**Background**

A university gait laboratory studies how much effort people save when their ankles are assisted in walking. It needs a pair of unpowered ankle exoskeletons, worn on shoe and lower leg. They store energy while the foot is on the ground and return it at push-off. We build such equipment to order, each pair for one wearer, about 10 pairs a year. Our shop mills, turns, saws, welds and prints plastics. Suppliers cast, mould, laser-cut, laminate composites, wind springs, heat-treat, plate and sew.

**Goals**

- Assist level treadmill walking, from 10° toes up to 20° toes down. The foot is flat at about 8° toes down; from there the ankle should feel at least 90 N m/rad.
- Resist the swinging foot with no more than 1.5 N m.
- Let the operator shift, between trials, the ankle angles at which the device switches on before landing and off after push-off, in steps of 2° or finer. An observer must see whether it is engaged.
- Let the wearer in and out without tools.
- Run 100 hours of walking, about 330,000 strides a leg, without new working parts.

**Constraints**

- Ankle travel without a hard stop: at least 20° toes up and 25° toes down.
- Strength: 865 N in the element that delivers the assistance, once, at 10° toes up, with the leg inside.
- Mass: at most 1.3 kg a leg, shoe included.
- Room: at most 85 mm to either side of the leg's middle and 170 mm behind the ankle axis in standing, cables apart. Nothing may touch the floor before the heel when the foot lands 25° toes up.
- Wearer: running shoe US 10; calf about 110 mm across, 310 mm above the ankle; lower leg 70 to 85 mm wide from 110 to 160 mm above it. The calf support needs 25 mm of height setting.
- On the right leg, a load cell of the laboratory's usual type (25 mm across, 8 mm high, 6.4 mm bore, 1 kN) must carry the whole assisting force.
- Indoor use, with sweat.
- Making cost: about 4,000 euros a pair.

**Design reasoning**

**1. Store energy only while the foot is down**

A spring fixed between calf and heel is the simplest assistance. If it starts to pull at 8° toes down, a foot swinging through 2° toes up stretches it by 10° × 2.16 mm = 21.6 mm. At 7.9 N/mm and a 124 mm arm that is 21 N m, against 1.5 N m allowed. So the spring hangs on a rope that a ratchet drum holds in stance and frees in swing.

**2. An arm of 124 mm behind the ankle**

With the 7.9 N/mm spring, the ankle feels 7.9 × 0.124² × 1,000 = 121 N m/rad. At 10° toes up the rope has drawn 18° × 2.16 = 39 mm, which gives about 307 N, or 36 N m on the 118 mm arm left there.

An 80 mm arm would need 19 N/mm for the same stiffness, and would load every joint more. An arm 20 mm longer would put the load cell's outlet at about 173 mm, beyond the 170 mm limit.

The lever stands high on the heel. Landing 25° toes up, its lowest metal is still some 8 mm above the floor.

**3. The clutch sits behind the calf**

Beside the calf, its 26.5 mm of plates and gap on a shell of 61.5 mm radius would reach 88 mm from the leg's middle; 85 mm is allowed. Behind the calf it costs no width. The housing leans 6° with the cuff, so its plates lie close to the rope's line.

**4. Frames without moulds**

Laminated carbon would be lighter and stiffer. But calf shell, shin shell, saddle and two foot frames need five moulds, to be paid for by ten pairs a year. The cost aim decides for sintered PA12.

Nylon needs depth instead. The calf shell's extensions and the foot frame's rim swell into hollow beams with a 1.2 mm outer skin. They stay solid where hinges and heel plate are screwed on. Holes of 4 mm let the powder out.

**5. Two struts and two plain hinges**

The rope pulls the cuff down, so each side carries about 450 N of compression at the limit. The side bars are 7075 aluminium, 24 × 3.2 mm. At 2.5 mm they would have (2.5/3.2)³ = 48 % of the stiffness against bowing outward.

A slot lets the cuff's two screws move through 28 mm. Each hinge has two aluminium leaves on a 6 mm steel pivot in a flanged polymer bush: 450 / (6 × 4) = 19 MPa. The hinges have no stops; the wearer's ankle ends the travel.

**6. A 24-tooth ratchet on a 14 mm rope radius**

One tooth is 15°, or 3.7 mm of rope and 1.7° of ankle. With twelve teeth, up to 3.4° of ankle could pass before the rope is held.

At 865 N the drum carries 12.1 N m and the pawl 12,110 / 12.8 = 946 N. The pawl's outer bearing takes 54 % of that, 510 N, and is rated for 670 N static. Ratchet and pawl are hardened steel.

**7. Timing by two pins**

Two screwed pins on the drum's timing disc tip the pawl on in late swing and off after push-off. A ball plunger holds it in either state. The disc has 24 holes in each ring, so a pin moves in steps of 1.7° to 1.8° of ankle. A screwdriver reaches the pins through the cover. The cover is clear acrylic, so the pawl can be watched.

**8. Taking in the slack**

A constant-force strip small enough for this housing would, by estimate, last only some thousand strides. A flat spiral spring on the drum shaft replaces it. Its 67 to 112 N mm exceeds the 48 N mm that pawl and hanging spring need. The main spring called for below is about 0.9 N heavier and raises that to 48 + 0.9 × 14 = 61 N mm, so the winding-in must be tried with it, and the return spring strengthened if it lags. It pulls the rope with at most 112 / 14 = 8 N, or 1.0 N m at the ankle.

**9. The leg goes in from the front**

Against the rope's moment, the shin pushes forward on its shell with 865 × 118 / 302 = 338 N at the limit, or 170 N for each of two 20 mm straps. Their cam buckles open by hand. The shin shell then slides forward out of two open slots.

**10. Anchor, load cell and lines**

The heel lever carries up to 865 × 36.5 = 31.6 N m at its plate, so it is hardened 42CrMo4. On the right leg the eye bolt's stem slides through the lever and the load cell, and its nut presses the cell against the lever. The cell therefore reads the whole pull.

The 2 mm aramid rope keeps about 1.4 kN at a knot. The only cable is the cell's lead, which ends in a plug.

**Making, for ten pairs a year**

- Sintered PA12: calf and shin shells, saddles, foot frames. Screws go into brass inserts.
- Laser-cut: side bars, leaves, heel plates, clutch plates, thrust washers, foam and webbing. Bearing seats are then bored, and pivot and bush seats reamed.
- Turned: pivots, caps, shafts, drum discs, heel levers. Milling adds slots, channels and flats.
- Milled: spacers, pawls, detent holders and the ratchet's gullets. Ratchet and pawl are ground after hardening.
- Against sweat, pivots, shafts and the straps' screws and washers are stainless; the aluminium is anodised, its fits and threads masked.
- Bought: shoes and soles, main and return springs, bearings, bushes, rope, shackles, eye bolts, buckles, plungers, load cell.

**Assembly and service**

1. Blow out the hollow beams, set the inserts, glue in the foam.
2. Press the ratchet on its shaft, screw the drum together, fit its two timing pins and thread the rope out through the pulley's channel.
3. Build the clutch on the bare saddle. An anvil through the saddle's window backs the bearings' inner rings, so no pressing force passes through the balls. Wind the return spring 1.1 turns, grease the works and close the cover.
4. Screw saddle and buckles to the calf shell, and slide in the shin shell.
5. Cement each shoe into its frame and the sole underneath. Fit heel plate, lever and eye.
6. Build the hinges with their bars. Screw them to cuff and foot, and set the height.
7. Shackle on the spring, tie the rope to length on the wearer, and move the timing pins to suit the gait.

The main spring comes off at the shackle and the rope's loop. The cover's four corner screws open the clutch.

**Check against the brief**

The model that follows still lacks three things: a main spring for 865 N, a bar behind the saddle's ledge, and a way up the leg for the load cell's lead. All three hold up its release.

- Stiffness, 90 N m/rad: to be tested. With rigid frames it averages 36 / 0.314 = 115 up to 10° toes up; frames that give an estimated 6 mm would leave about 99, but only some 85 at the end, where the arm shrinks. The new main spring's rate must be raised to suit.
- Swing resistance, 1.5 N m: to be tested. The return spring gives at most 1.0 N m; tipping the pawl adds a short push. Past 4° toes up a tooth holds, so the engage pin must be set to tip the pawl only just before the toes are highest in the wearer's swing.
- Timing steps, 2°: met, at most 1.8°.
- Visible engagement: met, through the clear cover.
- In and out without tools: met, since cam buckles, laces and the right leg's two bands open by hand.
- 100 hours: to be tested. The return spring sees up to 840 MPa nominal in each stride (6 × 112 / (5 × 0.4²)). Rope, knots and nylon take about 307 N each time; all must run 330,000 strides on a rig.
- Ankle travel: met, 25° toes up and 30° toes down, which covers the walking range.
- 865 N once: missed as drawn, since the main spring ends at 569 N. A stronger one of at least 8.5 N/mm, for the stiffness above, must replace it. In 3.7 mm wire it becomes some 50 mm longer, so its length and the rope's loop have to be worked out against the room below the drum. Then load one finished device to 865 N on a dummy leg, and let nobody wear its nylon afterwards. I expect nylon close to its 48 MPa, so its walls must first be worked out, and thickened where they pass it. The middle of the saddle's ledge is the first doubt: one estimate without the leg's support questions it from about 315 N, hardly above walking. If it broke in a stride, the wearer could stumble: an aluminium bar must back it, worked out for 865 N without the leg's support.
- Mass, 1.3 kg a leg: to be weighed. The heavier right leg comes to about 1.16 kg as drawn; a main spring for 865 N, of about 3.7 mm wire, adds some 90 g and the ledge's bar 10 g, which makes 1.26 kg. The pair is then near 2.48 kg against my budget of 1.98 kg, the price of nylon walls and a strong spring.
- Width, 85 mm: met, 75 mm at the buckles.
- Reach behind, 170 mm: met, 153 mm at the load cell's outlet.
- Floor clearance at 25°: met by the metal, about 8 mm; missed by the cell's lead, which trails from the heel and can trip the wearer. It must run up the leg and leave at the cuff, with slack at the ankle. Its holders on heel and side bar, and the slack for 55° of ankle travel, have to be worked out.
- Wearer's sizes: met, 112 mm inside the calf liner for 110, and 94 mm between the bar pads for 85. Height setting, 25 mm: met, 28 mm.
- Load cell carries the whole force: met, 865 N on a 1 kN cell, which alone holds the nut.
- Indoor use with sweat: to be tested. Blackened steel would rust and plain aluminium pit, so the straps' screws and washers are stainless like the shafts, and the aluminium is anodised. The hardened works still rely on grease.
- Cost: not costed. Sintered shells, laser-cut flats and bought shoes, springs and bearings are meant to serve it, but quotes and shop hours must be added up against 4,000 euros before release.

Two limits remain. At 865 N with the toes 25° up, arch, rim and heel seat would by estimate take a set; locked at foot flat, a spring of the drawn rate reaches only 68 × 7.9 = 537 N there. The spring as drawn comes to the end of its 72 mm at about 27° toes up and may take a set beyond, which the stronger one must not.

design.py (build123d, millimetres) builds the pieces and their assembly, and ends with product, the parts list, where each made piece names the folder of its shop programs. Its other words: bodies: what moves as one, the first standing still; joins: how the copies of a body hold; joints: a tree, each at 0 in the pose drawn; stops: copies that meet at the end of a range; couples: gears, screws, belts and cables; followers: pushed along until they touch; springs: their two ends; cables: drawn only; order: each copy with the way it comes from, and how far; show: about six seconds of the product at work; stands: false if it is held, hung or bolted down; mounted: what a wall, door or bench holds; yearly: how many are made in a year; spec: the ratings, loads, sizes and flows of such a product; tolerances: datums, sizes and fits that matter, by piece. Part 1 of 3:

FILE: design.py
"""Unpowered ankle exoskeleton with a box clutch: a right and a left one, worn in a stride.

A leg's own axes: origin amid the ankle hinges, x to the back, y across, z up.
The clutch's own axes, seen from behind: x to the right, y up, z out of the inner plate.
"""
import functools
import math
from bisect import bisect
from itertools import accumulate

from build123d import *


# ---- Stride: ankle centre, lean of shank and foot (+ is toes up), and how far the cuff is set down in its slots
LEGS = {
    "right": dict(ankle=(-429, 75, 120.7), shank=32, foot=24, drop=0),
    "left": dict(ankle=(395, -75, 146.7), shank=-31, foot=-21, drop=8),
}
SIDES = (-1, 1)

# ---- Fasteners: clearance hole, tap drill and thread pitch by size
CLEAR = {3: 3.4, 4: 4.5, 5: 5.5, 6: 6.2}
TAP_DRILL = {2: 1.6, 3: 2.5, 4: 3.3}
PITCH = {2: 0.4, 3: 0.5, 4: 0.7, 5: 0.8, 6: 1, 8: 1.25}
SINK = 2.24  # countersunk head over thread diameter, ISO 10642
WASHERS = {3: (3.2, 7, 0.5), 4: (4.3, 9, 0.8), 5: (5.3, 10, 1), 6: (6.4, 12, 1.6)}
INSERT_HOLE, SHORT_INSERT, LONG_INSERT = {3: 4, 4: 5, 5: 6.4}, 4, 6  # the holes that the shop's brass inserts ask for
INSERT_HEAD = (8, 1)  # each side bar is clamped on the heads of its two inserts, metal to metal: 850 N of grip
EDGE = 0.3  # edge break and lead-in

# ---- Ankle hinge
HINGE_Y = 52  # seat of the lower leaf, from the leg's middle
LEAF_R = 17
LOWER_T, LOWER_TIP_R, LOWER_HOLES = 2, 8, (31, 42)
UPPER_T, UPPER_TIP_R, UPPER_HOLES = 2.5, 8, (34, 46)  # thicker than the lower leaf, since it bends with the bar
WINDOW_D, WINDOW_R, WINDOW_ANGLES = 7.5, 11, (0, 60, 120, 180)  # lighten each leaf under the cap, away from its tail
THRUST_T, THRUST_BORE, THRUST_PLAY = 1, 12.3, 0.15
BUSH_BORE, BUSH_D, BUSH_L, BUSH_FLANGE = 6, 8, 3, 12
PIVOT_HEAD_D, PIVOT_HEAD_T, PIVOT_PRESS, PIVOT_PLAY = 10, 1.2, 0.03, 0.04
ANKLE_RANGE = (-25, 30)  # + is toes down; walking takes -10 to 20. The hinges have no stops: the wearer's ankle ends the travel
CAP_D, CAP_H, CAP_RIM, CAP_CROWN_D, CAP_DOME_R = 40, 6, 1.5, 9, 50
CAP_RECESS_D, CAP_RECESS = 34.3, 0.6  # takes the outer thrust washer
CAP_LAND_D, CAP_LAND_H, CAP_SEAT_D, CAP_SEAT = 28, 2.6, 13, 3.4  # hollow underside
UPPER_Y = HINGE_Y + LOWER_T + THRUST_T + THRUST_PLAY
BAR_Y = UPPER_Y + UPPER_T
CAP_Y = BAR_Y + THRUST_T + THRUST_PLAY - CAP_RECESS
PIVOT_L = CAP_Y + CAP_SEAT - HINGE_Y

# ---- Side bars
BAR_W, BAR_T, BAR_FOOT, BAR_TOP, BAR_CORNER = 24, 3.2, 22, 182, 2  # each bar is a strut, and takes its thickness of 1/8 in against bowing outward
BAR_SLOT = (97, 171)
BAR_SCREWS = (114, 160)

CUFF = Pos(9, 0, 310) * Rot(0, -6, 0)  # the calf's axis
CUFF_R = 61.5
CUFF_ROWS = [(-250, -30, 48, 58.5), (-185, -24, 49, 58.5), (-125, -14, 54, 58.5), (-75, -3, 60, 60), (-35, 0, CUFF_R, CUFF_R),
             (0, 0, CUFF_R, CUFF_R), (35, 0, CUFF_R, CUFF_R), (65, 0, 64, 63)]  # height, centre, half depth, half width
CUFF_MOUTH = (2, 2.4, 3.5, 6, 6, 6, 6, 6)  # fullness of each row's front: the calf shell's sides run straight, and the shin shell slides out between them
CALF_T, SHIN_T, SADDLE_T, SHELL_GAP = 1.5, 1, 1.3, 0.1
CALF_RIM = [(90, 374), (-8, 363)]
CALF_EDGE = [(-8, 363), (-19, 355), (-21, 340), (-12, 320), (-9, 285), (-10, 240), (-16, 200), (-18, 150), (-18, 105), (-13, 85), (2, 77), (17, 86),
             (23, 112), (28, 160), (39, 203), (53, 240), (68, 262), (90, 274)]
CALF_ARCH = [(52, 107), (53, 127), (52, 156), (50.5, 194), (49, 222), (44.5, 241), (28, 262), (0, 267.5)]  # seen from behind: blunts the rear edge
SHIN_OUTLINE, SHIN_CORNER = [(-80, 355), (-5, 363), (3, 234), (-80, 224)], 14
SADDLE_OUTLINE, SADDLE_CORNER = [(90, 371), (8, 362), (27, 335), (31, 290), (90, 284)], 7
SADDLE_WINDOW = (52, 51)  # behind the clutch, down to the ledge; it lets the press's anvil reach both bearings
LEDGE_T = 5  # the clutch's inner plate stands on this ledge, which takes the rope's pull off the screws
SADDLE_BAND, SADDLE_BAND_AT, SADDLE_BAND_T = (23, 68), (39, 15), 3.8  # from the posts to the screws
# The wall swells outward to the rear edge of each extension and to the arch, and stays smooth inside, 4 mm clear of the leg
CUFF_SWELL = [(3, 64), (6.4, 68), (14, 64), (13.5, 51), (4.1, 45), (0, 0), (0, 0), (0, 0)]  # for each row: how far, and at what angle from the back it is full
SKIN, ESCAPE_D = 1.2, 4  # the swells are hollow beams; the powder leaves by a hole at each end, on the inside
CUFF_HOLLOW, CUFF_ESCAPES = [(15, 124), (60, 124), (60, 281), (42, 276), (29, 255), (15, 195)], [(19, 128), (42, 267)]  # seen from the side; the arch stays solid
BRIDGE, BRIDGE_Z, BRIDGE_T, BRIDGE_FLARE = (36, 26), 159, 4.5, 14  # inside, from each spine back to the beam
SPINE_W, SPINE_T, SPINE_FLARE, SPINE_POCKET = 12, 6.5, 2, (32, 7)  # holds the bar's inserts, low down where the leg is slim
BAR_PAD_W = 18  # foam over the spine; 94 mm stay free between the pads, for a leg that is 70 to 85 wide there
BEAD_T, RIM_BEAD = 5.5, [(0, 366), (18, 360.5), (90, 369), (90, 378)]  # inside the flared rim, behind the liner's face: it keeps the open ring from twisting
CALF_WINDOW, CALF_WINDOW_Z = (58, 64), 10  # under the saddle
PAD_D, PAD_FLARE = 16, 6  # round the saddle's screws
LAND_W, LAND_TOP, LAND_T = 26, 200, 1.5  # width and height of, and wall behind the side bar's land
BOSS_D = 10
STUD_AT, SHIN_STUD_D, STUD_PLAY, EAR_T = (-18, 35), 8, 0.3, 3  # a stud on each side of the shin shell lies in an open slot of the calf shell's ear
LARGE_WASHER, SHIN_TAKE_UP, SHIN_OUT = (4.3, 12, 1), 3, 45  # the straps draw the shin shell in, or let it out and off
EAR_Y = CUFF_R - CALF_T
STUD_Y = EAR_Y + EAR_T + STUD_PLAY
SADDLE_SCREWS, SADDLE_SCREW_R = [(48, -7), (48, 42)], 66.5
SADDLE_SEAT_R, SADDLE_SEAT_FLARE = 62.5, 2  # four bosses stand clear of the swell; they are flared, so that the saddle goes on from behind
LINER_T, CALF_LINER, SHIN_LINER = 4, (78, -32, 46), (60, -62, 46)  # half angle, bottom, top

# ---- Straps
# The shin leans on the two straps: each takes 60 N in walking and 170 N at the limit
STRAP_W, STRAP_T, STRAP_Z, STRAP_ANGLE, STRAP_TAB, STRAP_TAIL, STRAP_BEND_R = 20, 1.5, -8, 127, 12, 18, 12
STRAP_SEAT_D, STRAP_PAD = 16, (54, 36, 10)  # the strap's seat runs out into the shin shell's wall: length, height and depth of its foot
BELT_W, BELT_T, BELT_SHIFT = 44, 2, 3  # between the seats the wall is crowned, fullest in front
BUCKLE_L, BUCKLE_W, BUCKLE_H, BUCKLE_BASE, BUCKLE_Y, BUCKLE_FLARE = 26, 26, 10.5, 3.5, 64.5, 5
BUCKLE_HOLES = [(8, side * 5) for side in SIDES]  # under the strap
STRAP_Y, STRAP_KNEE = BUCKLE_Y + BUCKLE_BASE, -17
STRAP_R = STRAP_KNEE * math.cos(math.radians(STRAP_ANGLE)) + STRAP_Y * math.sin(math.radians(STRAP_ANGLE))
STRAP_SEAT_R = STRAP_R - STRAP_T  # under the doubler that is sewn to the strap's end
BAND_W, BAND_T, BAND_LAP = 16, 1.5, 24
LOWER_BAND_Z, LOWER_BAND = 111, [(76, 0, 42), (18.8, 64.5, 10), (-17, 64.5, 6), (-28, 0, 90)]  # corners and radii of one half, back to front
UPPER_BAND_Z, UPPER_BAND = 197, [(82, 0, 50), (41.2, 66.6, 3), (31, 66.9, 45), (-18.5, 58.1, 3), (-28, 0, 90)]
CLIP_L, CLIP_T, CLIP_BAR, CLIP_X = 13, 2, 2.5, -8  # on the upper band, at the front edge of the inner extension

LAST_ROWS = [(-204, -45, 34, -80, -30, (2.4, 3.2), -57), (-170, -48, 39, -85, -27, (2.4, 3.5), -62), (-148, -50, 46, -91, -23, (2.4, 4), -65),
             (-120, -51, 50, -93, -14, (2.3, 4.5), -65), (-90, -48, 49, -88, -2, (2.2, 4.5), -60), (-62, -45, 46, -83, 16, (2.1, 4.5), -55),
             (-35, -44, 44, -82, 42, (2.2, 4.5), -51), (0, -43, 43, -83, 50, (2.6, 4.5), -50), (40, -41, 41, -85, 50, (3, 4.5), -50),
             (85, -39, 39, -85, 48, (3, 4.5), -50)]  # x, y from and to, z from and to, fullness above and below, widest line
TOE_ROUND, HEEL_ROUND = 24, 38
FRAME_T, FRAME_TOE, FOOT_DEPTH = 1.5, -166, 105
RIM = (8.7, 0.02, 12, 2.1)  # the nylon wall swells toward its rim: thickness at the ankle, gain toward the heel, lift, fullness
RIM_HOLLOWS = [[(-144, -62), (-144, -66), (-115, -63), (-80, -57), (-45, -54), (-7, -54), (-7, -26.5), (-48, -29.5), (-88, -39.5), (-115, -50)],
               [(7, -29), (7, -54), (50, -60), (81, -68), (81, -23)]]  # before and behind the ankle, seen from the side
RIM_ESCAPES = [(-122, -58), (-22, -50), (22, -53), (68, -60)]  # the shoe covers them
SOLE_WINDOW, SOLE_WINDOW_X = (156, 54), -63  # in the frame's floor
FRAME_EDGE = [(FRAME_TOE, -78), (-146, -61), (-115, -48), (-88, -38), (-48, -28), (-15, -25), (20, -24), (55, -21), (100, -16)]
ANKLE_PAD, ANKLE_PAD_FLARE, HEEL_PAD_FLARE = 24, 11, 19
SHOE_T = 3
SHOE_COLLAR, COLLAR_ROUND = [(-46, 70), (-36, -16), (30, -20), (58, 6), (100, 0)], 28
TONGUE_PAD, TONGUE_PAD_X = (34, 50, 14), -50  # the shoe's tongue: length, width and corners
OVERLAY_T, OVERLAY_ROUND, THROAT, THROAT_X = 1.2, 6, (130, 20), -70  # the shoe's stitched overlays, and the opening for the laces between them
TOE_OVERLAY = [(-220, -42), (-170, -79), (-147, -59), (-105, -41), (-97, -29), (-70, -24), (-30, -10), (-30, 50), (-146, 0), (-146, -31), (-119, -36),
               (-131, -50), (-170, -45), (-200, -18)]  # toe cap and eyestays
HEEL_OVERLAY = [(38, -21.5), (110, -14), (110, 16), (66, 16)]
EYELETS, EYELET_Y, LACE_D = (-132, -116, -100, -85, -71, -58), 17, 4
LACE_BOW = [(-56, 3, 20), (-72, 9, 42), (-104, 20, 62), (-122, 25, 52), (-98, 18, 32), (-66, 8, 13)]
SOLE_PLAN = [(-207, -8), (-198, -33), (-175, -47), (-120, -53), (-62, -48), (0, -47), (45, -44), (70, -30), (80, 0), (70, 30), (45, 44), (0, 47),
             (-62, 49), (-120, 52), (-150, 46), (-178, 35), (-198, 16)]
SOLE_TOP = [(-210, -52), (-190, -68), (-168, -83), (-140, -93), (-115, -93), (-80, -81), (-50, -73), (-15, -75), (25, -79), (60, -83), (84, -88)]
SOLE_TREAD = [(-210, -60), (-196, -77), (-172, -91), (-145, -98), (-120, -99), (-88, -97), (-48, -91), (-20, -95), (12, -98), (60, -98), (84, -96)]
SOLE_GROOVES, GROOVE_D = (10, 52), 7
SEAM_W, SOLE_SEAM = 1, [(-80, -86), (-50, -78), (-15, -80), (25, -84), (60, -88), (84, -92)]

# ---- Heel lever
LEVER_X, LEVER_Z, STEM_LEAN = 134, -39, 15  # the stem's foot, from the ankle axis; the rope's line then passes the axis at 126
HEEL_X, HEEL_W, HEEL_H, HEEL_T, HEEL_CORNER, HEEL_SCREWS = 94.5, 32, 42, 3, 4, (20, 30)
HEEL_RECESS_D, HEEL_RECESS = 17, 8  # room for the lever's nut
COLLAR_D, COLLAR_FLATS, COLLAR_L, COLLAR_CONE, ROD_D, ROD_FILLET = 14.6, 13, 2.5, 3, 8.5, 1.5
HEAD_D, HEAD_L, HEAD_CHAMFER, HEAD_FLATS, FLAT_REACH = 14, 14, 1, 7, (9, 7)  # the flats reach this far toward the heel, below and above
STUD_D, STUD_L, STUD_CHAMFER, STUD_HOLE = 8, 10.6, 0.8, 8.1  # M8
LEVER_BORE, LEVER_BORE_L = 3.5, 32  # drilled from the stud's end
LEVER_L = LEVER_X - HEEL_X - HEEL_T

# ---- Spring line
EYE_R, EYE_WIRE, EYE_Z, EYE_TURN, EYE_COLLAR_D, EYE_COLLAR_H = 10.5, 5, 17, 30, 12, 2.5  # EYE_Z: the ring's middle over the collar's seat
STEM_D, STEM_L, STEM_PLAIN = 6, 25, 7  # its plain shank lies in the lever: 30 MPa in walking and 200 at full travel, in steel that yields at 640
CELL_D, CELL_H, CELL_BORE, CELL_BOSS_D, CELL_BOSS, CELL_RIM = 25, 8, 6.4, 12, 1, 3  # squeezed between its boss above and its rim below
CELL_WASHER = (6.4, CELL_D, 1.5)
LEAD_D, PLUG_D, PLUG_AT = 2.5, 10, (-70, 75)  # the load cell's lead goes on to the laboratory's amplifier
MARKER, MARKER_AT = (11, 0.6, 14), (-277, 75, 17)  # the flag on the lead
BOW_R, BOW_WIRE, SHACKLE_L, JAW, LUG_D, LUG_T, SHACKLE_PIN_D = 13, 4, 32, 10, 9, 4, 4
WAVE_WASHER, WAVE_GAP = (6.4, 12, 0.5), 0.8  # holds the stem lightly against the load cell
# 7.9 N/mm. For each newton, curvature counted: 1.69 MPa of shear in the coils, 1.41 in the bend into a hook, and 2.17 of bending in the hook.
# At full travel that is 960, 800 and 1230 MPa, in chrome-silicon wire of 1950; in walking 515, 430 and 660
SPRING_WIRE, SPRING_R, SPRING_TURNS, SPRING_GAP = 3.2, 8.4, 27, 0.05  # to bear the whole ankle range
CONE_R, HOOK_R, HOOK_RISE, HOOK_WRAP = 5.5, 5, 7, 240  # one more turn at each end draws in to the reduced hook
SPRING_TRAVEL, LOCK_ANGLE, WALKING = 72, 8, (-10, 20)  # the ratchet locks at foot flat, toes 8 degrees down; locked a tooth later, the travel still reaches 25 toes up
ROPE_PULL = 865
ROPE_D, LOOP_L, KNOT_D, KNOT_L, LINK_PLAY = 2, 40, 5, 8.5, 0.03

# ---- Clutch housing
CLUTCH_X, CLUTCH_Z = 67.5, -2  # inner face of the inner plate, on the calf's axis
PLATE_W, PLATE_H, INNER_T, OUTER_T, GAP = 70, 56, 2.5, 4, 20
SPACER_T, SPACER_HOLE_Y, MOUNT_X, MOUNT_Y = 7, 24.5, 31, 16
SPACER_X = (PLATE_W - SPACER_T) / 2
# The mounting screws clamp the spacers' feet and the inner plate, metal on metal; a key reaches them through the cover
SPACER_POCKET, SPACER_FOOT, SPACER_R, SPACER_TAP = (42.5, 6), 2, 2.2, 9  # length and depth of the pocket, what it leaves, its corners; depth of thread
POST_D, POST_L = 9, 2  # part of the saddle; the housing screws' heads just clear its ribs
DRUM, PAWL, STOP, ANCHOR, HOLDER = (-5, 5), (18, -5.5), (18.1, 7.4), (-22, 22), (18, -20)
POCKET_R, PLATE_WINDOWS = 3.5, [((-8, -16.5), (36, 15)), ((6, 20.5), (40, 8)), ((-21.5, 6), (9, 20))]  # middle and size; they lighten the inner plate
DOWEL_D, DOWEL_L, DOWEL_PRESS, DOWEL_PLAY = 3, 26, 0.03, 0.05  # stop pin and the return spring's post, which also set the plates to each other

# ---- Clutch works. Teeth, ridge, timing pins and return spring run in a film of lithium grease
BEARING_BORE, BEARING_D, BEARING_W, FLANGE_D, FLANGE_T = 6, 15, 5, 17, 1.2  # F696, 670 N static; the pawl's outer one takes most, 510 N at the limit
BEARING_SEAT_D = BEARING_D - 0.015  # N7
SHAFT_D, SHAFT_BORE, SHAFT_COLLAR_D, END_PLAY, HUB_PRESS, HUB_PLAY = 7, 3.5, 8.2, 0.1, 0.03, 0.05
SEAT_LEAD = (0.15, 0.5)  # taper for the pressed hubs
RETAINER_D, PULLEY_D, DISC_D = 36, 26, 42  # retainer and disc stand 3 mm and more above the rope, and keep it in when it is slack
RETAINER_Z, RETAINER_T, PULLEY_T, DISC_T, RATCHET_T = 1.6, 2.2, 2.4, 2.5, 4  # the ratchet lies midway between the plates
PULLEY_Z = RETAINER_Z + RETAINER_T
DISC_Z = PULLEY_Z + PULLEY_T
RATCHET_Z = DISC_Z + DISC_T
DRUM_SCREW_R, DRUM_SCREWS, POCKET_D = 8, 4, 5.8  # pockets between the screws lighten the drum, and one takes the rope's knot
ROPE_R, ROPE_Z = (PULLEY_D + ROPE_D) / 2, PULLEY_Z + PULLEY_T / 2
CHANNEL_ANGLE, CHANNEL_W, KNOT_ANGLE = 165, 2.4, 210  # the rope turns in round a screw to its knot
CHANNEL_R, CHANNEL_SWEEP = (PULLEY_D + CHANNEL_W) / 2 - DRUM_SCREW_R, 90 + (KNOT_ANGLE - CHANNEL_ANGLE) / 2
PIN_D, PIN_L, RING_HOLES, ENGAGE_R, RELEASE_R = 2, 6, 24, 19.2, 16.2
# Holes for level walking: the pawl tips on at 2.5 degrees toes up, and no tooth holds before 4; it tips off at 13.5 toes down
ENGAGE_ANGLE, RELEASE_ANGLE = 115, -32.5
ACCESS_D, ACCESS_ANGLES = 4, (210, 60)  # holes in the outer plate, through which a screwdriver moves the timing pins
RATCHET_D, TEETH, TOOTH_ROOT, TOOTH_RAMP, TOOTH_PHASE, GULLET_R = 28, 24, 12.3, 14, 25, 0.55
PAWL_HUB_R, PAWL_T, PAWL_BEND_R = 5.5, 3.6, 6
BEAK_TOP, BEAK_UNDER, SHOULDER_R = (5.8, -8), (5.6, -38), 1  # length and slope of each face; the engage pin pushes 40 degrees off the pivot
PAWL_BACK, PAWL_BELLY = (-3, 9.4), (-6.3, 9)
PAWL_RIDES, PAWL_FLIPS, PAWL_OFF = 4.6, 9.5, 15  # lift on a tooth, at the detent's crest, and at the stop pin
RIDGE_R, RIDGE_FLANK, RIDGE_SLOPE, RIDGE_FILLET = 9.5, 2.2, 35, 0.8  # the ball drops 0.57 on one side and 0.21 on the other
PAWL_Z = RATCHET_Z + RATCHET_T - PAWL_T
PLUNGER_D, PLUNGER_L, BALL_D, BALL_STROKE, PLUNGER_SET, BALL_IN = 4, 9, 2.5, 0.8, 9.45, 0.11
HOLDER_D, TONGUE_W, TONGUE_T, TONGUE_L, TONGUE_PLAY = 7, 6, 3, 2.5, 0.05
# The return spring is wound 1.1 turns from free: 67 to 112 N mm and 500 to 840 MPa over a stride; pawl and main spring's weight take 48 N mm
SPIRAL_T, SPIRAL_W, SPIRAL_TURNS, SPIRAL_PITCH, SPIRAL_PLAY = 0.4, 5, 7, 1.2, 0.5
# Its open eye lies on the post, and its foot bears under the end of the spacer's pocket: the end cannot swing, so the coils stay centred and apart.
# It is drawn wound; tail and foot are formed to lie so under that load
SPIRAL_FOOT_R, SPIRAL_FOOT_PLAY = 1.8, 0.5  # the bend into the foot, and the room at its tip
ARBOR_D, SLIT_W, SLIT_DEPTH = 10, 1, 1.4  # on the drum's shaft
SPIRAL_Z = RATCHET_Z + RATCHET_T + SPIRAL_PLAY
DRUM_RANGE = (-105, 214.5)  # from the first tooth that the tipped pawl can catch, until the engage pin meets the lifted pawl from below; + winds rope in
ENGAGE_STROKE = (-87.8, -92.5, -96)  # the engage pin meets the lifted pawl, has it at the detent's crest, and has it on the teeth

BASE = (Align.CENTER, Align.CENTER, Align.MIN)
HANG = (Align.CENTER, Align.CENTER, Align.MAX)


def polar(r, angle):
    return r * math.cos(math.radians(angle)), r * math.sin(math.radians(angle))


def turned(*outline, mode=Mode.ADD):
    """Revolves (radius, z) corners about Z."""
    with BuildSketch(Plane.XZ) as profile:
        Polygon(*outline, align=None)
    revolve(profile.sketch, Axis.Z, mode=mode)


def side_plane(side, y):
    """A face at one side of the leg: Y up, Z outward."""
    return Plane((0, side * y, 0), x_dir=(-side, 0, 0), z_dir=(0, side, 0))


def cuff_plane(side, angle, z, r):
    """A seat on the cuff, at an angle from its back: Y up, Z outward."""
    out = Vector(*polar(1, side * angle), 0)
    return Plane(CUFF * Plane(out * r + Vector(0, 0, z), x_dir=Vector(0, 0, 1).cross(out), z_dir=out).location)


def stud_plane(side, y):
    """A face square to the shin shell's stud: Y up, Z outward."""
    return Plane(CUFF * Pos(STUD_AT[0], 0, STUD_AT[1]) * side_plane(side, y).location)


CLUTCH = CUFF * Plane((CLUTCH_X, 0, CLUTCH_Z), x_dir=(0, 1, 0), z_dir=(1, 0, 0)).location
HEEL = Plane((HEEL_X, 0, LEVER_Z), x_dir=(0, 1, 0), z_dir=(1, 0, 0))
STEM = Pos(LEVER_X, 0, LEVER_Z) * Rot(0, -STEM_LEAN, 0)
MOUNTS = [(x * MOUNT_X, y * MOUNT_Y) for x in SIDES for y in SIDES]
CORNERS = [(x * SPACER_X, y * SPACER_HOLE_Y) for x in SIDES for y in SIDES]
HEEL_HOLES = [(x * HEEL_SCREWS[0] / 2, y * HEEL_SCREWS[1] / 2) for x in SIDES for y in SIDES]
DRUM_HOLES = [polar(DRUM_SCREW_R, CHANNEL_ANGLE + k * 360 / DRUM_SCREWS) for k in range(DRUM_SCREWS)]
POCKETS = [polar(DRUM_SCREW_R, KNOT_ANGLE + k * 360 / DRUM_SCREWS) for k in range(DRUM_SCREWS)]
ACCESS_HOLES = [tuple(Vector(DRUM) + Vector(polar(r, angle)))[:2] for r, angle in zip((ENGAGE_R, RELEASE_R), ACCESS_ANGLES)]
POST_SEAT = -INNER_T
SHIN_R = CUFF_R - CALF_T - SHELL_GAP


# ======================================================================== Cuff

@functools.cache
def calf(inset, mouth=True, swell=False):
    """The cast of the calf, less an inset all round; with its mouth, it is squared off in front; with its swell, it is the calf shell's outside."""
    with BuildPart() as cast:
        sections, count = [], 48 if swell else 24
        for (z, x, depth, width), full, (most, angle) in zip(CUFF_ROWS, CUFF_MOUTH, CUFF_SWELL):
            points = []
            for c, s in (polar(1, 180 + k * 360 / count) for k in range(count)):
                if mouth and c < 0:
                    s = math.copysign((1 - abs(c) ** full) ** (1 / full), s)
                rise = min(max(c, 0) / math.cos(math.radians(angle)), 1)
                grow = swell * most * rise ** 2 * (3 - 2 * rise) - inset
                points.append((CUFF * Pos(x + (depth + grow) * c, (width + grow) * s, z)).position)
            sections.append(Face(Wire([Edge.make_spline(points, periodic=True, parameters=list(range(count + 1)))])))
        loft(sections)
    return cast.part


def lead_in(d):
    """A through bore with a chamfer at its mouth."""
    CounterSinkHole(d / 2, d / 2 + EDGE, counter_sink_angle=90)


def insert_hole(d, length):
    Cylinder(INSERT_HOLE[d] / 2, length, align=HANG, mode=Mode.SUBTRACT)


def beam_hollows(outside, inside, outline, escapes):
    """The room between two forms, within an outline seen from the side, with the powder's ways out to the inside."""
    with BuildPart() as lining:
        add(inside)
        with Locations(Plane.XZ), Locations(*escapes):
            Hole(ESCAPE_D / 2)
    with BuildPart() as room:
        add(outside)
        extrude(outline, 2 * CUFF_R, both=True, mode=Mode.INTERSECT)
        add(lining.part, mode=Mode.SUBTRACT)
    return room.part


def make_calf_shell():
    with BuildSketch(Plane.XZ) as outline:
        with BuildLine():
            Polyline(CALF_EDGE[-1], *CALF_RIM)
            Spline(*CALF_EDGE)
        make_face()
    with BuildSketch(Plane.XZ) as beam:
        with Locations((-SKIN, SKIN)):
            add(outline.sketch_local)
        Polygon(*CUFF_HOLLOW, align=None, mode=Mode.INTERSECT)
    hollows = beam_hollows(calf(SKIN, swell=True), calf(0), beam.sketch, CUFF_ESCAPES)
    with BuildPart() as room:
        add(calf(CALF_T))
        with BuildSketch(Plane.XZ):
            Polygon(*RIM_BEAD, align=None)
        extrude(amount=2 * CUFF_R, both=True, mode=Mode.SUBTRACT)
        add(calf(BEAD_T))
        with Locations(*[side_plane(side, BAR_Y - LAND_T) for side in SIDES]), Locations((0, LAND_TOP / 2 + 3 * LAND_T)):
            Box(2 * BAR_W, LAND_TOP, 2 * BAR_T, align=BASE, mode=Mode.SUBTRACT)
        for side in SIDES:  # the spines and their bridges
            for depth, flare in ((SPINE_T, 0), (LAND_T / 2, SPINE_FLARE)):
                with BuildSketch(side_plane(side, BAR_Y - depth)):
                    SlotCenterPoint((0, sum(BAR_SCREWS) / 2), (0, BAR_SCREWS[1]), SPINE_W + 2 * flare)
            loft(ruled=True, mode=Mode.SUBTRACT)
            for depth, flare in ((BRIDGE_T, 0), (LAND_T / 2, BRIDGE_FLARE)):
                with BuildSketch(side_plane(side, BAR_Y - depth)):
                    with Locations((-side * BRIDGE[0] / 2, BRIDGE_Z)):
                        Rectangle(BRIDGE[0], BRIDGE[1] + 2 * flare)
            loft(ruled=True, mode=Mode.SUBTRACT)
        with Locations(*[cuff_plane(side, *spot, SADDLE_SEAT_R - SHORT_INSERT) for side in SIDES for spot in SADDLE_SCREWS]):
            Cone(PAD_D / 2, PAD_D / 2 + PAD_FLARE, SHORT_INSERT, align=BASE, mode=Mode.SUBTRACT)
    with BuildPart() as shell:
        add(calf(0, swell=True))
        for side in SIDES:  # seats of the buckles
            for depth, flare in ((0, 0), (BUCKLE_FLARE, BUCKLE_FLARE)):
                with BuildSketch(cuff_plane(side, 90, STRAP_Z, BUCKLE_Y - depth)):
                    RectangleRounded(BUCKLE_L + flare, STRAP_W + 4 * flare, 2 + flare)
            loft(ruled=True)
        extrude(outline.sketch, 2 * CUFF_R, both=True, mode=Mode.INTERSECT)
        add(room.part, mode=Mode.SUBTRACT)
        with BuildSketch(Plane.YZ.offset(LAND_W / 2)):
            with BuildLine():
                arch = Spline(*CALF_ARCH, *[(-y, z) for y, z in CALF_ARCH[-2::-1]])
                Line(arch @ 0, arch @ 1)
            make_face()
        extrude(amount=2 * CUFF_R, dir=(1, 0, 0), mode=Mode.SUBTRACT)
        add(hollows, mode=Mode.SUBTRACT)
        with BuildSketch(cuff_plane(1, 0, CALF_WINDOW_Z, CUFF_R)):
            RectangleRounded(*CALF_WINDOW, SADDLE_CORNER)
        extrude(amount=GAP, both=True, mode=Mode.SUBTRACT)
        for side in SIDES:
            with Locations(side_plane(side, BAR_Y)):
                with Locations((0, LAND_TOP / 2)):  # flat land for the side bar
                    Box(LAND_W, LAND_TOP, 2 * BAR_T, align=BASE, mode=Mode.SUBTRACT)
                with Locations(*[(0, z) for z in BAR_SCREWS]):
                    CounterBoreHole(INSERT_HOLE[5] / 2, INSERT_HEAD[0] / 2, INSERT_HEAD[1], SPINE_T + 1)
            with BuildSketch(side_plane(side, BAR_Y - LAND_T)):
                with Locations((0, sum(BAR_SCREWS) / 2)):
                    SlotOverall(*SPINE_POCKET, rotation=90)
            extrude(amount=-SPINE_T, mode=Mode.SUBTRACT)
            with BuildSketch(stud_plane(side, EAR_Y + EAR_T)):  # the ear's pad
                SlotCenterPoint((-side * SHIN_TAKE_UP / 2, 0), (0, 0), LARGE_WASHER[1] + 2)
            extrude(amount=CALF_T / 2 - EAR_T)
            with BuildSketch(stud_plane(side, EAR_Y)):
                SlotCenterPoint((side * BOSS_D, 0), (side * (STUD_PLAY - SHIN_TAKE_UP), 0), SHIN_STUD_D + 2 * STUD_PLAY)
            extrude(amount=2 * EAR_T, both=True, mode=Mode.SUBTRACT)
            with Locations(*[cuff_plane(side, *spot, SADDLE_SEAT_R) for spot in SADDLE_SCREWS]):
                Cone(BOSS_D / 2 + SADDLE_SEAT_FLARE, BOSS_D / 2, CALF_T, align=HANG)
                Hole(INSERT_HOLE[4] / 2, BOSS_D)
            with Locations(cuff_plane(side, 90, STRAP_Z, BUCKLE_Y)), Locations(*[(-side * x, y) for x, y in BUCKLE_HOLES]):
                insert_hole(3, BOSS_D)
    return shell.part


def make_shin_shell():
    length, height, depth = STRAP_PAD
    with BuildPart() as shell:
        add(calf(CALF_T + SHELL_GAP, mouth=False))
        belt = CUFF * Pos(-BELT_SHIFT, 0, STRAP_Z)
        with BuildSketch(Plane(belt * Plane.XZ.location)):
            with BuildLine():
                r = SHIN_R - BELT_SHIFT - SHELL_GAP
                crown = ThreePointArc((r, -BELT_W / 2), (r + BELT_T, 0), (r, BELT_W / 2))
                Polyline(crown @ 1, (0, BELT_W / 2), (0, -BELT_W / 2), crown @ 0)
            make_face()
        revolve(axis=belt.z_axis)
        for side in SIDES:  # seats of the straps
            with BuildSketch(cuff_plane(side, STRAP_ANGLE, STRAP_Z, STRAP_SEAT_R)):
                Circle(STRAP_SEAT_D / 2)
            with BuildSketch(cuff_plane(side, STRAP_ANGLE, STRAP_Z, STRAP_SEAT_R - depth)):
                Ellipse(length / 2, height / 2)
            loft(ruled=True)
        with BuildSketch(Plane.XZ) as trim:
            Polygon(*SHIN_OUTLINE[::-1], align=None)
            fillet(trim.vertices().sort_by(Axis.X)[-2:], SHIN_CORNER)
        extrude(amount=2 * CUFF_R, both=True, mode=Mode.INTERSECT)
        for side in SIDES:
            with Locations(stud_plane(side, STUD_Y)):
                Cylinder(SHIN_STUD_D / 2, BOSS_D, align=HANG)
            with Locations(stud_plane(side, EAR_Y - 2 * STUD_PLAY)):  # its shoulder, inside the ear
                Cylinder(LARGE_WASHER[1] / 2, BOSS_D, align=HANG)
            with Locations(stud_plane(side, STUD_Y)):
                insert_hole(4, SHORT_INSERT + 2)
            with Locations(cuff_plane(side, STRAP_ANGLE, STRAP_Z, STRAP_SEAT_R)):
                insert_hole(4, SHORT_INSERT + 2)
        add(calf(CALF_T + SHELL_GAP + SHIN_T, mouth=False), mode=Mode.SUBTRACT)
    return shell.part


def make_clutch_saddle():
    frame_w, top, bottom = 2 * MOUNT_X + BOSS_D, MOUNT_Y + BOSS_D / 2, -PLATE_H / 2 - LEDGE_T
    with BuildPart() as bands:
        add(calf(-SHELL_GAP - SADDLE_BAND_T, swell=True))
        with BuildSketch(Plane(CLUTCH)):
            with Locations(*[(x * SADDLE_BAND_AT[0], SADDLE_BAND_AT[1]) for x in SIDES]):
                RectangleRounded(*SADDLE_BAND, SADDLE_CORNER)
        extrude(amount=-CUFF_R, mode=Mode.INTERSECT)
    with BuildSketch(Plane(CLUTCH)) as window:
        with Locations((0, (SADDLE_WINDOW[1] - PLATE_H) / 2)):
            RectangleRounded(*SADDLE_WINDOW, BOSS_D / 2)
    with BuildPart() as saddle:
        add(calf(-SHELL_GAP - SADDLE_T, swell=True))
        add(bands.part)
        with BuildSketch(Plane.XZ) as trim:
            Polygon(*SADDLE_OUTLINE, align=None)
            fillet(trim.vertices().sort_by(Axis.X)[:3], SADDLE_CORNER)
        extrude(amount=2 * CUFF_R, both=True, mode=Mode.INTERSECT)
        with BuildSketch(Plane(CLUTCH).offset(POST_SEAT - POST_L)):  # a frame of ribs under the posts
            with Locations((0, (top + bottom) / 2)):
                RectangleRounded(frame_w, top - bottom, LEDGE_T / 3)
        extrude(amount=-GAP)
        with BuildSketch(Plane(CLUTCH)):  # the ledge
            with Locations((0, bottom + LEDGE_T / 2)):
                RectangleRounded(frame_w, LEDGE_T, LEDGE_T / 3)
        extrude(amount=POST_SEAT - POST_L)
        with Locations(Plane(CLUTCH).offset(POST_SEAT)), Locations(*MOUNTS):
            Cylinder(POST_D / 2, POST_L, align=HANG)
        for side in SIDES:
            for angle, z in SADDLE_SCREWS:
                with Locations(cuff_plane(side, angle, z, SADDLE_SCREW_R)):
                    Cone(PAD_D / 2, BOSS_D / 2, SADDLE_SCREW_R - CUFF_R, align=HANG)
                    Hole(CLEAR[4] / 2, BOSS_D)
                with Locations(cuff_plane(side, angle, z, SADDLE_SEAT_R)):
                    Cone(BOSS_D / 2 + SADDLE_SEAT_FLARE + EDGE, BOSS_D / 2 + EDGE, CALF_T, align=HANG, mode=Mode.SUBTRACT)
        add(calf(-SHELL_GAP, swell=True), mode=Mode.SUBTRACT)
        extrude(window.sketch, GAP, both=True, mode=Mode.SUBTRACT)
        with Locations(Plane(CLUTCH).offset(POST_SEAT)), Locations(*MOUNTS):
            insert_hole(3, LONG_INSERT + 1)
    return saddle.part


def liner(r, half_angle, bottom, top):
    with BuildPart() as foam:
        with BuildSketch(Plane.XZ.rotated((0, 0, -half_angle))):
            with Locations((r - LINER_T / 2, (bottom + top) / 2)):
                Rectangle(LINER_T, top - bottom)
        revolve(axis=Axis.Z, revolution_arc=2 * half_angle)
    return foam.part


def make_calf_liner():
    return liner(CUFF_R - CALF_T, *CALF_LINER)


def make_shin_liner():
    return liner(SHIN_R - SHIN_T, *SHIN_LINER)


def make_bar_pad():
    with BuildPart() as pad:
        with BuildSketch():
            SlotCenterPoint((0, sum(BAR_SCREWS) / 2), (0, BAR_SCREWS[0]), BAR_PAD_W)
        extrude(amount=LINER_T)
    return pad.part


def webbing(path, thickness):
    """The edge view of a strip that runs through corners (x, y, inner radius), bending left."""
    points = [Vector(x, y) for x, y, _ in path]
    lefts = [Vector(0, 0, 1).cross(b - a).normalized() for a, b in zip(points, points[1:])]
    mitres = [lefts[0], *((a + b) / (1 + a.dot(b)) for a, b in zip(lefts, lefts[1:])), lefts[-1]]
    outside = [p - m * thickness for p, m in zip(points, mitres)]
    with BuildSketch() as strip:
        with BuildLine():
            FilletPolyline(*points, radius=[r for _, _, r in path[1:-1]])
            FilletPolyline(*outside, radius=[r + thickness for _, _, r in path[1:-1]])
            Line(points[0], outside[0])
            Line(points[-1], outside[-1])
        make_face()
    return strip.sketch


STRAP_END = Vector(*polar(STRAP_R, STRAP_ANGLE)) + Vector(*polar(STRAP_TAB, STRAP_ANGLE + 90))
STRAP_PATH = [(BUCKLE_L / 2 + STRAP_TAIL, STRAP_Y, 0), (STRAP_KNEE, STRAP_Y, STRAP_BEND_R), (STRAP_END.X, STRAP_END.Y, 0)]


def make_cuff_strap():
    with BuildPart() as strap:
        extrude(webbing(STRAP_PATH, STRAP_T), STRAP_W / 2, both=True)
        with Locations(Plane((*polar(STRAP_R, STRAP_ANGLE), 0), z_dir=(*polar(1, STRAP_ANGLE), 0))):
            Hole(CLEAR[4] / 2, BOSS_D)
    return strap.part


def make_strap_doubler():
    """Box-stitched under the strap's end, round its hole."""
    with BuildPart() as doubler:
        Box(2 * STRAP_TAB, STRAP_W, STRAP_T, align=BASE)
        Hole(CLEAR[4] / 2)
    return doubler.part


def band_path(half):
    """Once round the leg from the inner side of its front; the hook end laps over the start."""
    loop = [*half[1:], *[(x, -y, r) for x, y, r in half[-2:0:-1]], half[0]]
    front = len(half) - 2
    loop = loop[front + 1:] + loop[:front + 1]
    a, b = Vector(loop[-1][:2]), Vector(loop[0][:2])
    along = (b - a).normalized()
    out = along.cross(Vector(0, 0, 1)) * BAND_T
    start, end = (a + b) / 2 - along * (BAND_LAP / 2 - 4), (a + b) / 2 + along * (BAND_LAP / 2 + 4) + out
    return [(start.X, start.Y, 0), *loop[:-1], (a.X + out.X, a.Y + out.Y, loop[-1][2]), (end.X, end.Y, 0)]


def band(half):
    with BuildPart() as loop:
        extrude(webbing(band_path(half), BAND_T - 0.02), BAND_W / 2, both=True)
    return loop.part


def make_lower_band():
    return band(LOWER_BAND)


def make_upper_band():
    return band(UPPER_BAND)


# ======================================================================== Side bars and hinges

def make_side_bar():
    with BuildPart() as bar:
        with BuildSketch():
            with Locations((0, (BAR_FOOT + BAR_TOP) / 2)):
                RectangleRounded(BAR_W, BAR_TOP - BAR_FOOT, BAR_CORNER)
            SlotCenterPoint((0, sum(BAR_SLOT) / 2), (0, BAR_SLOT[1]), CLEAR[5], mode=Mode.SUBTRACT)
            with Locations(*[(0, y) for y in UPPER_HOLES]):
                Circle(CLEAR[4] / 2, mode=Mode.SUBTRACT)
        extrude(amount=BAR_T)
    return bar.part


def leaf_outline(tip_y, tip_r):
    """A round centre with a tapering tail."""
    way = math.copysign(1, tip_y)
    c, s = polar(1, way * math.degrees(math.asin((LEAF_R - tip_r) / abs(tip_y))))
    with BuildSketch() as outline:
        with BuildLine():
            ThreePointArc((LEAF_R * c, LEAF_R * s), (0, -way * LEAF_R), (-LEAF_R * c, LEAF_R * s))
            ThreePointArc((tip_r * c, tip_y + tip_r * s), (0, tip_y + way * tip_r), (-tip_r * c, tip_y + tip_r * s))
            for x in SIDES:
                Line((x * LEAF_R * c, LEAF_R * s), (x * tip_r * c, tip_y + tip_r * s))
        make_face()
    return outline.sketch


def make_lower_leaf():
    with BuildPart() as leaf:
        extrude(leaf_outline(-LOWER_HOLES[1], LOWER_TIP_R), LOWER_T, dir=(0, 0, 1))
        with Locations(Plane.XY.reverse()):
            lead_in(BUSH_BORE)
        with Locations(*[polar(WINDOW_R, a) for a in WINDOW_ANGLES]):
            Hole(WINDOW_D / 2)
        with Locations(*[(0, -y) for y in LOWER_HOLES]):
            Hole(CLEAR[4] / 2)
    return leaf.part


def make_upper_leaf():
    with BuildPart() as leaf:
        extrude(leaf_outline(UPPER_HOLES[1], UPPER_TIP_R), UPPER_T, dir=(0, 0, 1))
        with Locations(Plane.XY.reverse()):
            lead_in(BUSH_D)
        with Locations(*[(0, y) for y in UPPER_HOLES]):
            Hole(CLEAR[4] / 2)
        with Locations(*[polar(WINDOW_R, -a) for a in WINDOW_ANGLES]):
            Hole(WINDOW_D / 2)
    return leaf.part


def make_thrust_washer():
    with BuildPart() as washer:
        Cylinder(LEAF_R, THRUST_T, align=BASE)
        Hole(THRUST_BORE / 2)
    return washer.part


def make_pivot():
    seat, journal = (BUSH_BORE + PIVOT_PRESS) / 2, (BUSH_BORE - PIVOT_PLAY) / 2
    with BuildPart() as pivot:
        turned((0, -PIVOT_HEAD_T), (PIVOT_HEAD_D / 2 - EDGE, -PIVOT_HEAD_T), (PIVOT_HEAD_D / 2, EDGE - PIVOT_HEAD_T), (PIVOT_HEAD_D / 2, 0), (seat, 0),
               (seat, LOWER_T - 0.2), (journal, LOWER_T), (journal, PIVOT_L - EDGE), (journal - EDGE, PIVOT_L), (0, PIVOT_L))
        Hole(3 / 2)  # M3
    return pivot.part


def make_hinge_cap():
    recess = CAP_RECESS_D / 2
    with BuildPart() as cap:
        with BuildSketch(Plane.XZ):
            with BuildLine():
                Polyline((CAP_CROWN_D / 2, CAP_H), (0, CAP_H), (0, CAP_SEAT), (CAP_SEAT_D / 2, CAP_SEAT), (CAP_LAND_D / 2, CAP_LAND_H),
                         (CAP_LAND_D / 2, CAP_RECESS), (recess, CAP_RECESS), (recess, 0), (CAP_D / 2, 0), (CAP_D / 2, CAP_RIM))
                RadiusArc((CAP_D / 2, CAP_RIM), (CAP_CROWN_D / 2, CAP_H), -CAP_DOME_R)
            make_face()
        revolve(axis=Axis.Z)
        with Locations((0, 0, CAP_H)):
            CounterSinkHole(CLEAR[3] / 2, SINK * 3 / 2, counter_sink_angle=90)
    return cap.part


# ======================================================================== Foot frame and shoe

def last_section(x, y0, y1, z0, z1, n, mid):
    """The outline across the shoe at x: y0 to y1 wide at height mid, z0 to z1 high; n is its fullness above and below."""
    y, half, edges = (y0 + y1) / 2, (y1 - y0) / 2, []
    for high, power in zip((z1 - mid, z0 - mid), n):
        turns = [k * math.pi / 400 for k in range(401)]
        rise = [abs(math.sin(t)) ** (2 / power) if 0 < k < 400 else 0 for k, t in enumerate(turns)]
        fine = [Vector(x, y + half * math.copysign(abs(math.cos(t)) ** (2 / power), math.cos(t)), mid + high * r) for t, r in zip(turns, rise)]
        run = [0, *accumulate((b - a).length for a, b in zip(fine, fine[1:]))]
        spots = [(bisect(run, s := run[-1] * k / 12) - 1, s) for k in range(1, 12)]
        points = [fine[0], *(fine[i] + (fine[i + 1] - fine[i]) * ((s - run[i]) / (run[i + 1] - run[i])) for i, s in spots), fine[-1]]
        ways = [Vector(0, 0, way * high).normalized() * (run[-1] / 12) for way in (1, -1)]
        edges.append(Edge.make_spline(points, ways, parameters=list(range(13)), scale=False))
    return Face(Wire(edges))


def last_end(row, depth, upright):
    """Rows that round the last off: a dome at the toe, an upright barrel at the heel."""
    x, y0, y1, z0, z1, n, mid = row
    y, rows = (y0 + y1) / 2, []
    for f in (0.12, 0.2, 0.3, 0.4, 0.5, 0.6, 0.7, 0.8, 0.87, 0.93, 0.97, 0.99, 1):
        high = 1 - (1 - f) ** 4 * 1.3 if upright else f
        rows.append((x + depth * (1 - math.sqrt(1 - f * f)), y + (y0 - y) * f, y + (y1 - y) * f, mid + (z0 - mid) * high, mid + (z1 - mid) * high, n, mid))
    return rows

def evenly(rows, count=48):
    """Rows at even steps, on curves that pass through the given ones without overshooting."""
    flat = [(*r[:5], *r[5], r[6]) for r in rows]
    steps = [math.hypot(b[0] - a[0], max(abs(v - u) for u, v in zip(a[1:5], b[1:5]))) for a, b in zip(flat, flat[1:])]
    rates = [[(v - u) / h for u, v in zip(a, b)] for a, b, h in zip(flat, flat[1:], steps)]
    slopes = [rates[0], *([2 * p * q / (p + q) if p * q > 0 else 0 for p, q in zip(a, b)] for a, b in zip(rates, rates[1:])), rates[-1]]
    out = []
    for i in range(count):
        s, k = i * sum(steps) / (count - 1), 0
        while k < len(steps) - 1 and s > steps[k]:
            s, k = s - steps[k], k + 1
        t, h = s / steps[k], steps[k]
        r = [(1 + 2 * t) * (1 - t) ** 2 * a + t * (1 - t) ** 2 * h * p + t * t * (3 - 2 * t) * b + t * t * (t - 1) * h * q
             for a, b, p, q in zip(flat[k], flat[k + 1], slopes[k], slopes[k + 1])]
        out.append((*r[:5], (r[5], r[6]), r[7]))
    return out


@functools.cache
def last(grow, gain=0, lift=0, below=None):
    """The form of the right shoe, grown all round. gain: further growth for each millimetre toward the heel; below: another fullness underneath."""
    rows = [(x, y0 - g, y1 + g, z0 - g + lift, z1 + g + lift, (n[0], below or n[1]), mid + lift)
            for x, y0, y1, z0, z1, n, mid in LAST_ROWS for g in [grow + gain * x]]
    front, back = (grow + gain * row[0] for row in (rows[0], rows[-1]))
    toe = last_end((rows[0][0] - front, *rows[0][1:]), TOE_ROUND + front, False)
    heel = last_end((rows[-1][0] + back, *rows[-1][1:]), -HEEL_ROUND - back, True)
    with BuildPart() as form:
        loft([last_section(*row) for row in evenly(toe + rows[1:-1] + heel[::-1])])
    return form.part


@functools.cache
def make_right_foot_frame():
    with BuildSketch(Plane.XZ) as beams:
        for outline in RIM_HOLLOWS:
            Polygon(*outline, align=None)
    hollows = beam_hollows(last(RIM[0] - SKIN, *RIM[1:]), last(FRAME_T), beams.sketch, RIM_ESCAPES)
    with BuildPart() as frame:
        add(last(FRAME_T))
        add(last(*RIM))
        split(bisect_by=HEEL, keep=Keep.BOTTOM)  # flat behind the heel plate
        for side in SIDES:  # pads under the lower leaves
            for flare in (0, ANKLE_PAD_FLARE):
                with BuildSketch(side_plane(side, HINGE_Y - flare)):
                    SlotCenterPoint((0, -LOWER_HOLES[0]), (0, -LOWER_HOLES[1]), ANKLE_PAD + 3 * flare)
            loft(ruled=True)
        for flare in (0, HEEL_PAD_FLARE):  # pad under the heel plate
            with BuildSketch(HEEL.offset(-flare)):
                RectangleRounded(HEEL_W + 2 + 2 * flare, HEEL_H + 2 + flare, HEEL_CORNER + 1 + flare)
        loft(ruled=True)
        with BuildSketch(Plane.XZ):
            with BuildLine():
                Spline(*FRAME_EDGE)
                Polyline(FRAME_EDGE[-1], (FRAME_EDGE[-1][0], -FOOT_DEPTH), (FRAME_TOE, -FOOT_DEPTH), FRAME_EDGE[0])
            make_face()
        extrude(amount=2 * HINGE_Y, both=True, mode=Mode.INTERSECT)
        add(last(0), mode=Mode.SUBTRACT)
        add(hollows, mode=Mode.SUBTRACT)
        with BuildSketch():
            with Locations((SOLE_WINDOW_X, 0)):
                SlotOverall(*SOLE_WINDOW)
        extrude(amount=-FOOT_DEPTH, mode=Mode.SUBTRACT)
        for side in SIDES:
            with Locations(side_plane(side, HINGE_Y)), Locations(*[(0, -y) for y in LOWER_HOLES]):
                insert_hole(4, LONG_INSERT + 1)
        with Locations(HEEL):
            Cylinder(HEEL_RECESS_D / 2, HEEL_RECESS, align=HANG, mode=Mode.SUBTRACT)
            with Locations(*HEEL_HOLES):
                insert_hole(4, LONG_INSERT + 1.5)
    return frame.part


def other_foot(right):
    with BuildPart() as left:
        add(right)
        mirror(about=Plane.XZ, mode=Mode.REPLACE)
    return left.part


def make_left_foot_frame():
    return other_foot(make_right_foot_frame())


def on_instep(x, y, lift):
    return last(0).find_intersection_points(Axis((x, y, FOOT_DEPTH), (0, 0, -1)))[0][0] + Vector(0, 0, lift)


def lace(*points):
    with BuildLine(mode=Mode.PRIVATE) as cord:
        Spline(*points)
    with BuildSketch(cord.wire() ^ 0, mode=Mode.PRIVATE) as section:
        Circle(LACE_D / 2)
    sweep(section.sketch, cord.wire())


@functools.cache
def make_right_shoe():
    with BuildPart() as tongue:
        with BuildSketch():
            with Locations((TONGUE_PAD_X, 0)):
                RectangleRounded(*TONGUE_PAD)
        extrude(amount=FOOT_DEPTH)
        add(last(FRAME_T), mode=Mode.INTERSECT)
    with BuildPart() as covered:
        with BuildSketch(Plane.XZ) as outlines:
            Polygon(*TOE_OVERLAY, align=None)
            Polygon(*HEEL_OVERLAY, align=None)
            fillet(outlines.vertices(), OVERLAY_ROUND)
        extrude(amount=2 * HINGE_Y, both=True)
        with BuildSketch():
            with Locations((THROAT_X, 0)):
                SlotOverall(*THROAT)
        extrude(amount=FOOT_DEPTH, both=True, mode=Mode.SUBTRACT)
    with BuildPart() as overlays:
        add(last(OVERLAY_T))
        add(covered.part, mode=Mode.INTERSECT)
    with BuildPart() as shoe:
        add(last(0))
        add(covered.part, mode=Mode.SUBTRACT)
        add(overlays.part)
        for side in SIDES:
            for a, b in zip(EYELETS, EYELETS[1:]):
                lace(on_instep(a, side * EYELET_Y, -LACE_D), on_instep((a + b) / 2, 0, (3 + side) * LACE_D / 5), on_instep(b, -side * EYELET_Y, -LACE_D))
            lace(*[(x, side * y, z) for x, y, z in LACE_BOW])
        with BuildSketch(Plane.XZ):
            with BuildLine():
                FilletPolyline(*SHOE_COLLAR, radius=COLLAR_ROUND)
                Polyline(SHOE_COLLAR[-1], (SHOE_COLLAR[-1][0], SHOE_COLLAR[0][1]), SHOE_COLLAR[0])
            make_face()
        extrude(amount=2 * HINGE_Y, both=True, mode=Mode.SUBTRACT)
        add(tongue.part)
        add(last(-SHOE_T), mode=Mode.SUBTRACT)
    return shoe.part


def make_left_shoe():
    return other_foot(make_right_shoe())


@functools.cache
def make_right_sole():
    with BuildPart() as frame_room:
        add(last(FRAME_T))
        split(bisect_by=Plane.YZ.offset(FRAME_TOE), keep=Keep.TOP)
    with BuildSketch() as plan:
        with BuildLine():
            Spline(*SOLE_PLAN, periodic=True)
        make_face()
    with BuildPart() as seam:  # along the side of the arch and heel
        with BuildSketch(Plane.XZ):
            with BuildLine():
                edges = [Spline(*[(x, z - low) for x, z in SOLE_SEAM]) for low in (0, SEAM_W)]
                for end in (0, 1):
                    Line(edges[0] @ end, edges[1] @ end)
            make_face()
        extrude(amount=2 * HINGE_Y, both=True)
        with BuildSketch():
            add(plan.sketch)
            offset(amount=-SEAM_W)
        extrude(amount=FOOT_DEPTH, both=True, mode=Mode.SUBTRACT)
    with BuildPart() as sole:
        with BuildSketch(Plane.XZ):
            with BuildLine():
                Spline(*SOLE_TOP)
                Spline(*SOLE_TREAD)
                Line(SOLE_TOP[0], SOLE_TREAD[0])
                Line(SOLE_TOP[-1], SOLE_TREAD[-1])
            make_face()
            with Locations(*[(x, SOLE_TREAD[-2][1]) for x in SOLE_GROOVES]):
                Circle(GROOVE_D / 2, mode=Mode.SUBTRACT)
        extrude(amount=2 * HINGE_Y, both=True)
        extrude(plan.sketch, FOOT_DEPTH, both=True, mode=Mode.INTERSECT)
        add(seam.part, mode=Mode.SUBTRACT)
        add(frame_room.part, mode=Mode.SUBTRACT)
        add(last(0), mode=Mode.SUBTRACT)
    return sole.part


def make_left_sole():
    return other_foot(make_right_sole())


# ======================================================================== Heel lever and spring line

def make_heel_plate():
    with BuildPart() as plate:
        with BuildSketch():
            RectangleRounded(HEEL_W, HEEL_H, HEEL_CORNER)
        extrude(amount=HEEL_T)
        Hole(STUD_HOLE / 2)
        with Locations((0, 0, HEEL_T)), Locations(*HEEL_HOLES):
            CounterSinkHole(CLEAR[4] / 2, SINK * 4 / 2, counter_sink_angle=90)
    return plate.part


LEVER_EYE = Pos(0, 0, LEVER_L) * Rot(-90 - STEM_LEAN, 0, 0)  # the stem's axis, in the lever


def make_heel_lever():
    head, neck, tip = LEVER_L - HEAD_L / 2, LEVER_L - HEAD_L / 2 - (HEAD_D - ROD_D) / 2, LEVER_L + HEAD_L / 2
    with BuildPart() as lever:
        with BuildSketch(Plane.XZ) as profile:
            Polygon((0, -STUD_L), (STUD_D / 2 - STUD_CHAMFER, -STUD_L), (STUD_D / 2, STUD_CHAMFER - STUD_L), (STUD_D / 2, 0), (COLLAR_D / 2, 0),
                    (COLLAR_D / 2, COLLAR_L), (ROD_D / 2, COLLAR_L + COLLAR_CONE), (ROD_D / 2, neck), (HEAD_D / 2, head), (HEAD_D / 2, tip - HEAD_CHAMFER),
                    (HEAD_D / 2 - HEAD_CHAMFER, tip), (0, tip), align=None)
            fillet(profile.vertices().filter_by_position(Axis.X, ROD_D / 2, ROD_D / 2), ROD_FILLET)
        revolve(axis=Axis.Z)
        with BuildSketch():  # spanner flats on the collar
            Circle(COLLAR_D)
            RegularPolygon(COLLAR_FLATS / 2, 6, major_radius=False, mode=Mode.SUBTRACT)
        extrude(amount=COLLAR_L + COLLAR_CONE, mode=Mode.SUBTRACT)
        with Locations(Pos(0, 0, -STUD_L) * Rot(180, 0, 0)):
            Hole(LEVER_BORE / 2, LEVER_BORE_L)
        with Locations(LEVER_EYE):
            Hole(CLEAR[6] / 2, HEAD_D)
            for side, reach in zip(SIDES, FLAT_REACH):  # seats of washer or load cell, and of the eye's collar
                with Locations((0, reach - HEAD_L, side * (HEAD_FLATS + HEAD_D) / 2)):
                    Box(2 * HEAD_D, 2 * HEAD_L, HEAD_D, mode=Mode.SUBTRACT)
    return lever.part


def make_eye_bolt():
    """Origin: the seat of its collar."""
    with BuildPart() as eye:
        with Locations(Pos(0, 0, EYE_Z) * Rot(0, 90, 0)):
            Torus(EYE_R, EYE_WIRE / 2)
        turned(*shank(STEM_D, STEM_L), (STEM_D / 2, 0), (EYE_COLLAR_D / 2, 0), (EYE_COLLAR_D / 2, EYE_COLLAR_H), (EYE_WIRE / 2 + EDGE, EYE_Z - EYE_R + 1),
               (0, EYE_Z - EYE_R + 1))
    return eye.part


def make_load_cell():
    with BuildPart() as cell:
        Cylinder(CELL_BOSS_D / 2, CELL_BOSS, align=HANG)
        with Locations((0, 0, -CELL_BOSS)):
            Cylinder(CELL_D / 2, CELL_H - CELL_BOSS, align=HANG)
        chamfer(cell.edges().filter_by(GeomType.CIRCLE).sort_by(SortBy.RADIUS)[-2:], EDGE)
        with Locations((0, 0, -CELL_H)):
            Cylinder(CELL_D / 2 - CELL_RIM, EDGE, align=BASE, mode=Mode.SUBTRACT)
        with Locations(Pos(CELL_D / 2, 0, -(CELL_BOSS + CELL_H) / 2) * Rot(0, 90, 0)):  # cable outlet
            Cylinder(2.2, 8)
        Hole(CELL_BORE / 2)
    return cell.part


def make_shackle():
    """Origin: middle of the bow's wire at its crown; the pin lies along X."""
    leg = (JAW + LUG_T) / 2
    with BuildPart() as shackle:
        with BuildLine(Plane.XZ) as bow:
            arc = CenterArc((0, BOW_R), BOW_R, 150, 240)
            Spline((-leg, SHACKLE_L - LUG_D / 2 + 1), arc @ 0, tangents=((0, -1), arc % 0))
            Spline(arc @ 1, (leg, SHACKLE_L - LUG_D / 2 + 1), tangents=(arc % 1, (0, 1)))
        with BuildSketch(bow.wire() ^ 0):
            Circle(BOW_WIRE / 2 - 0.05)
        sweep(path=bow.wire())
        with Locations(*[Pos(x * leg, 0, SHACKLE_L) * Rot(0, 90, 0) for x in SIDES]):
            Cylinder(LUG_D / 2, LUG_T + 0.4)
        with Locations(Pos(0, 0, SHACKLE_L) * Rot(0, 90, 0)):
            Hole(SHACKLE_PIN_D / 2, BOW_R)
    return shackle.part


def make_shackle_pin():
    reach = JAW / 2 + LUG_T + 0.2
    with BuildPart() as pin:
        Cylinder(SHACKLE_PIN_D / 2, 2 * reach + 1)
        with Locations((0, 0, reach)):
            Cylinder(LUG_D / 2 - 1, 1.5, align=BASE)
        with Locations(Pos(0, 0, reach + 4.5) * Rot(90, 0, 0)):  # thumb tab
            Cylinder(LUG_D / 2 - 0.5, 2.4)
            Hole(1, 2)
    return pin.part


SPRING_PITCH = SPRING_WIRE + SPRING_GAP
SPRING_END = SPRING_PITCH + HOOK_RISE + HOOK_R


def spring_length(stretch):
    """Between the crowns of the two hooks."""
    return SPRING_TURNS * SPRING_PITCH + stretch + 2 * SPRING_END
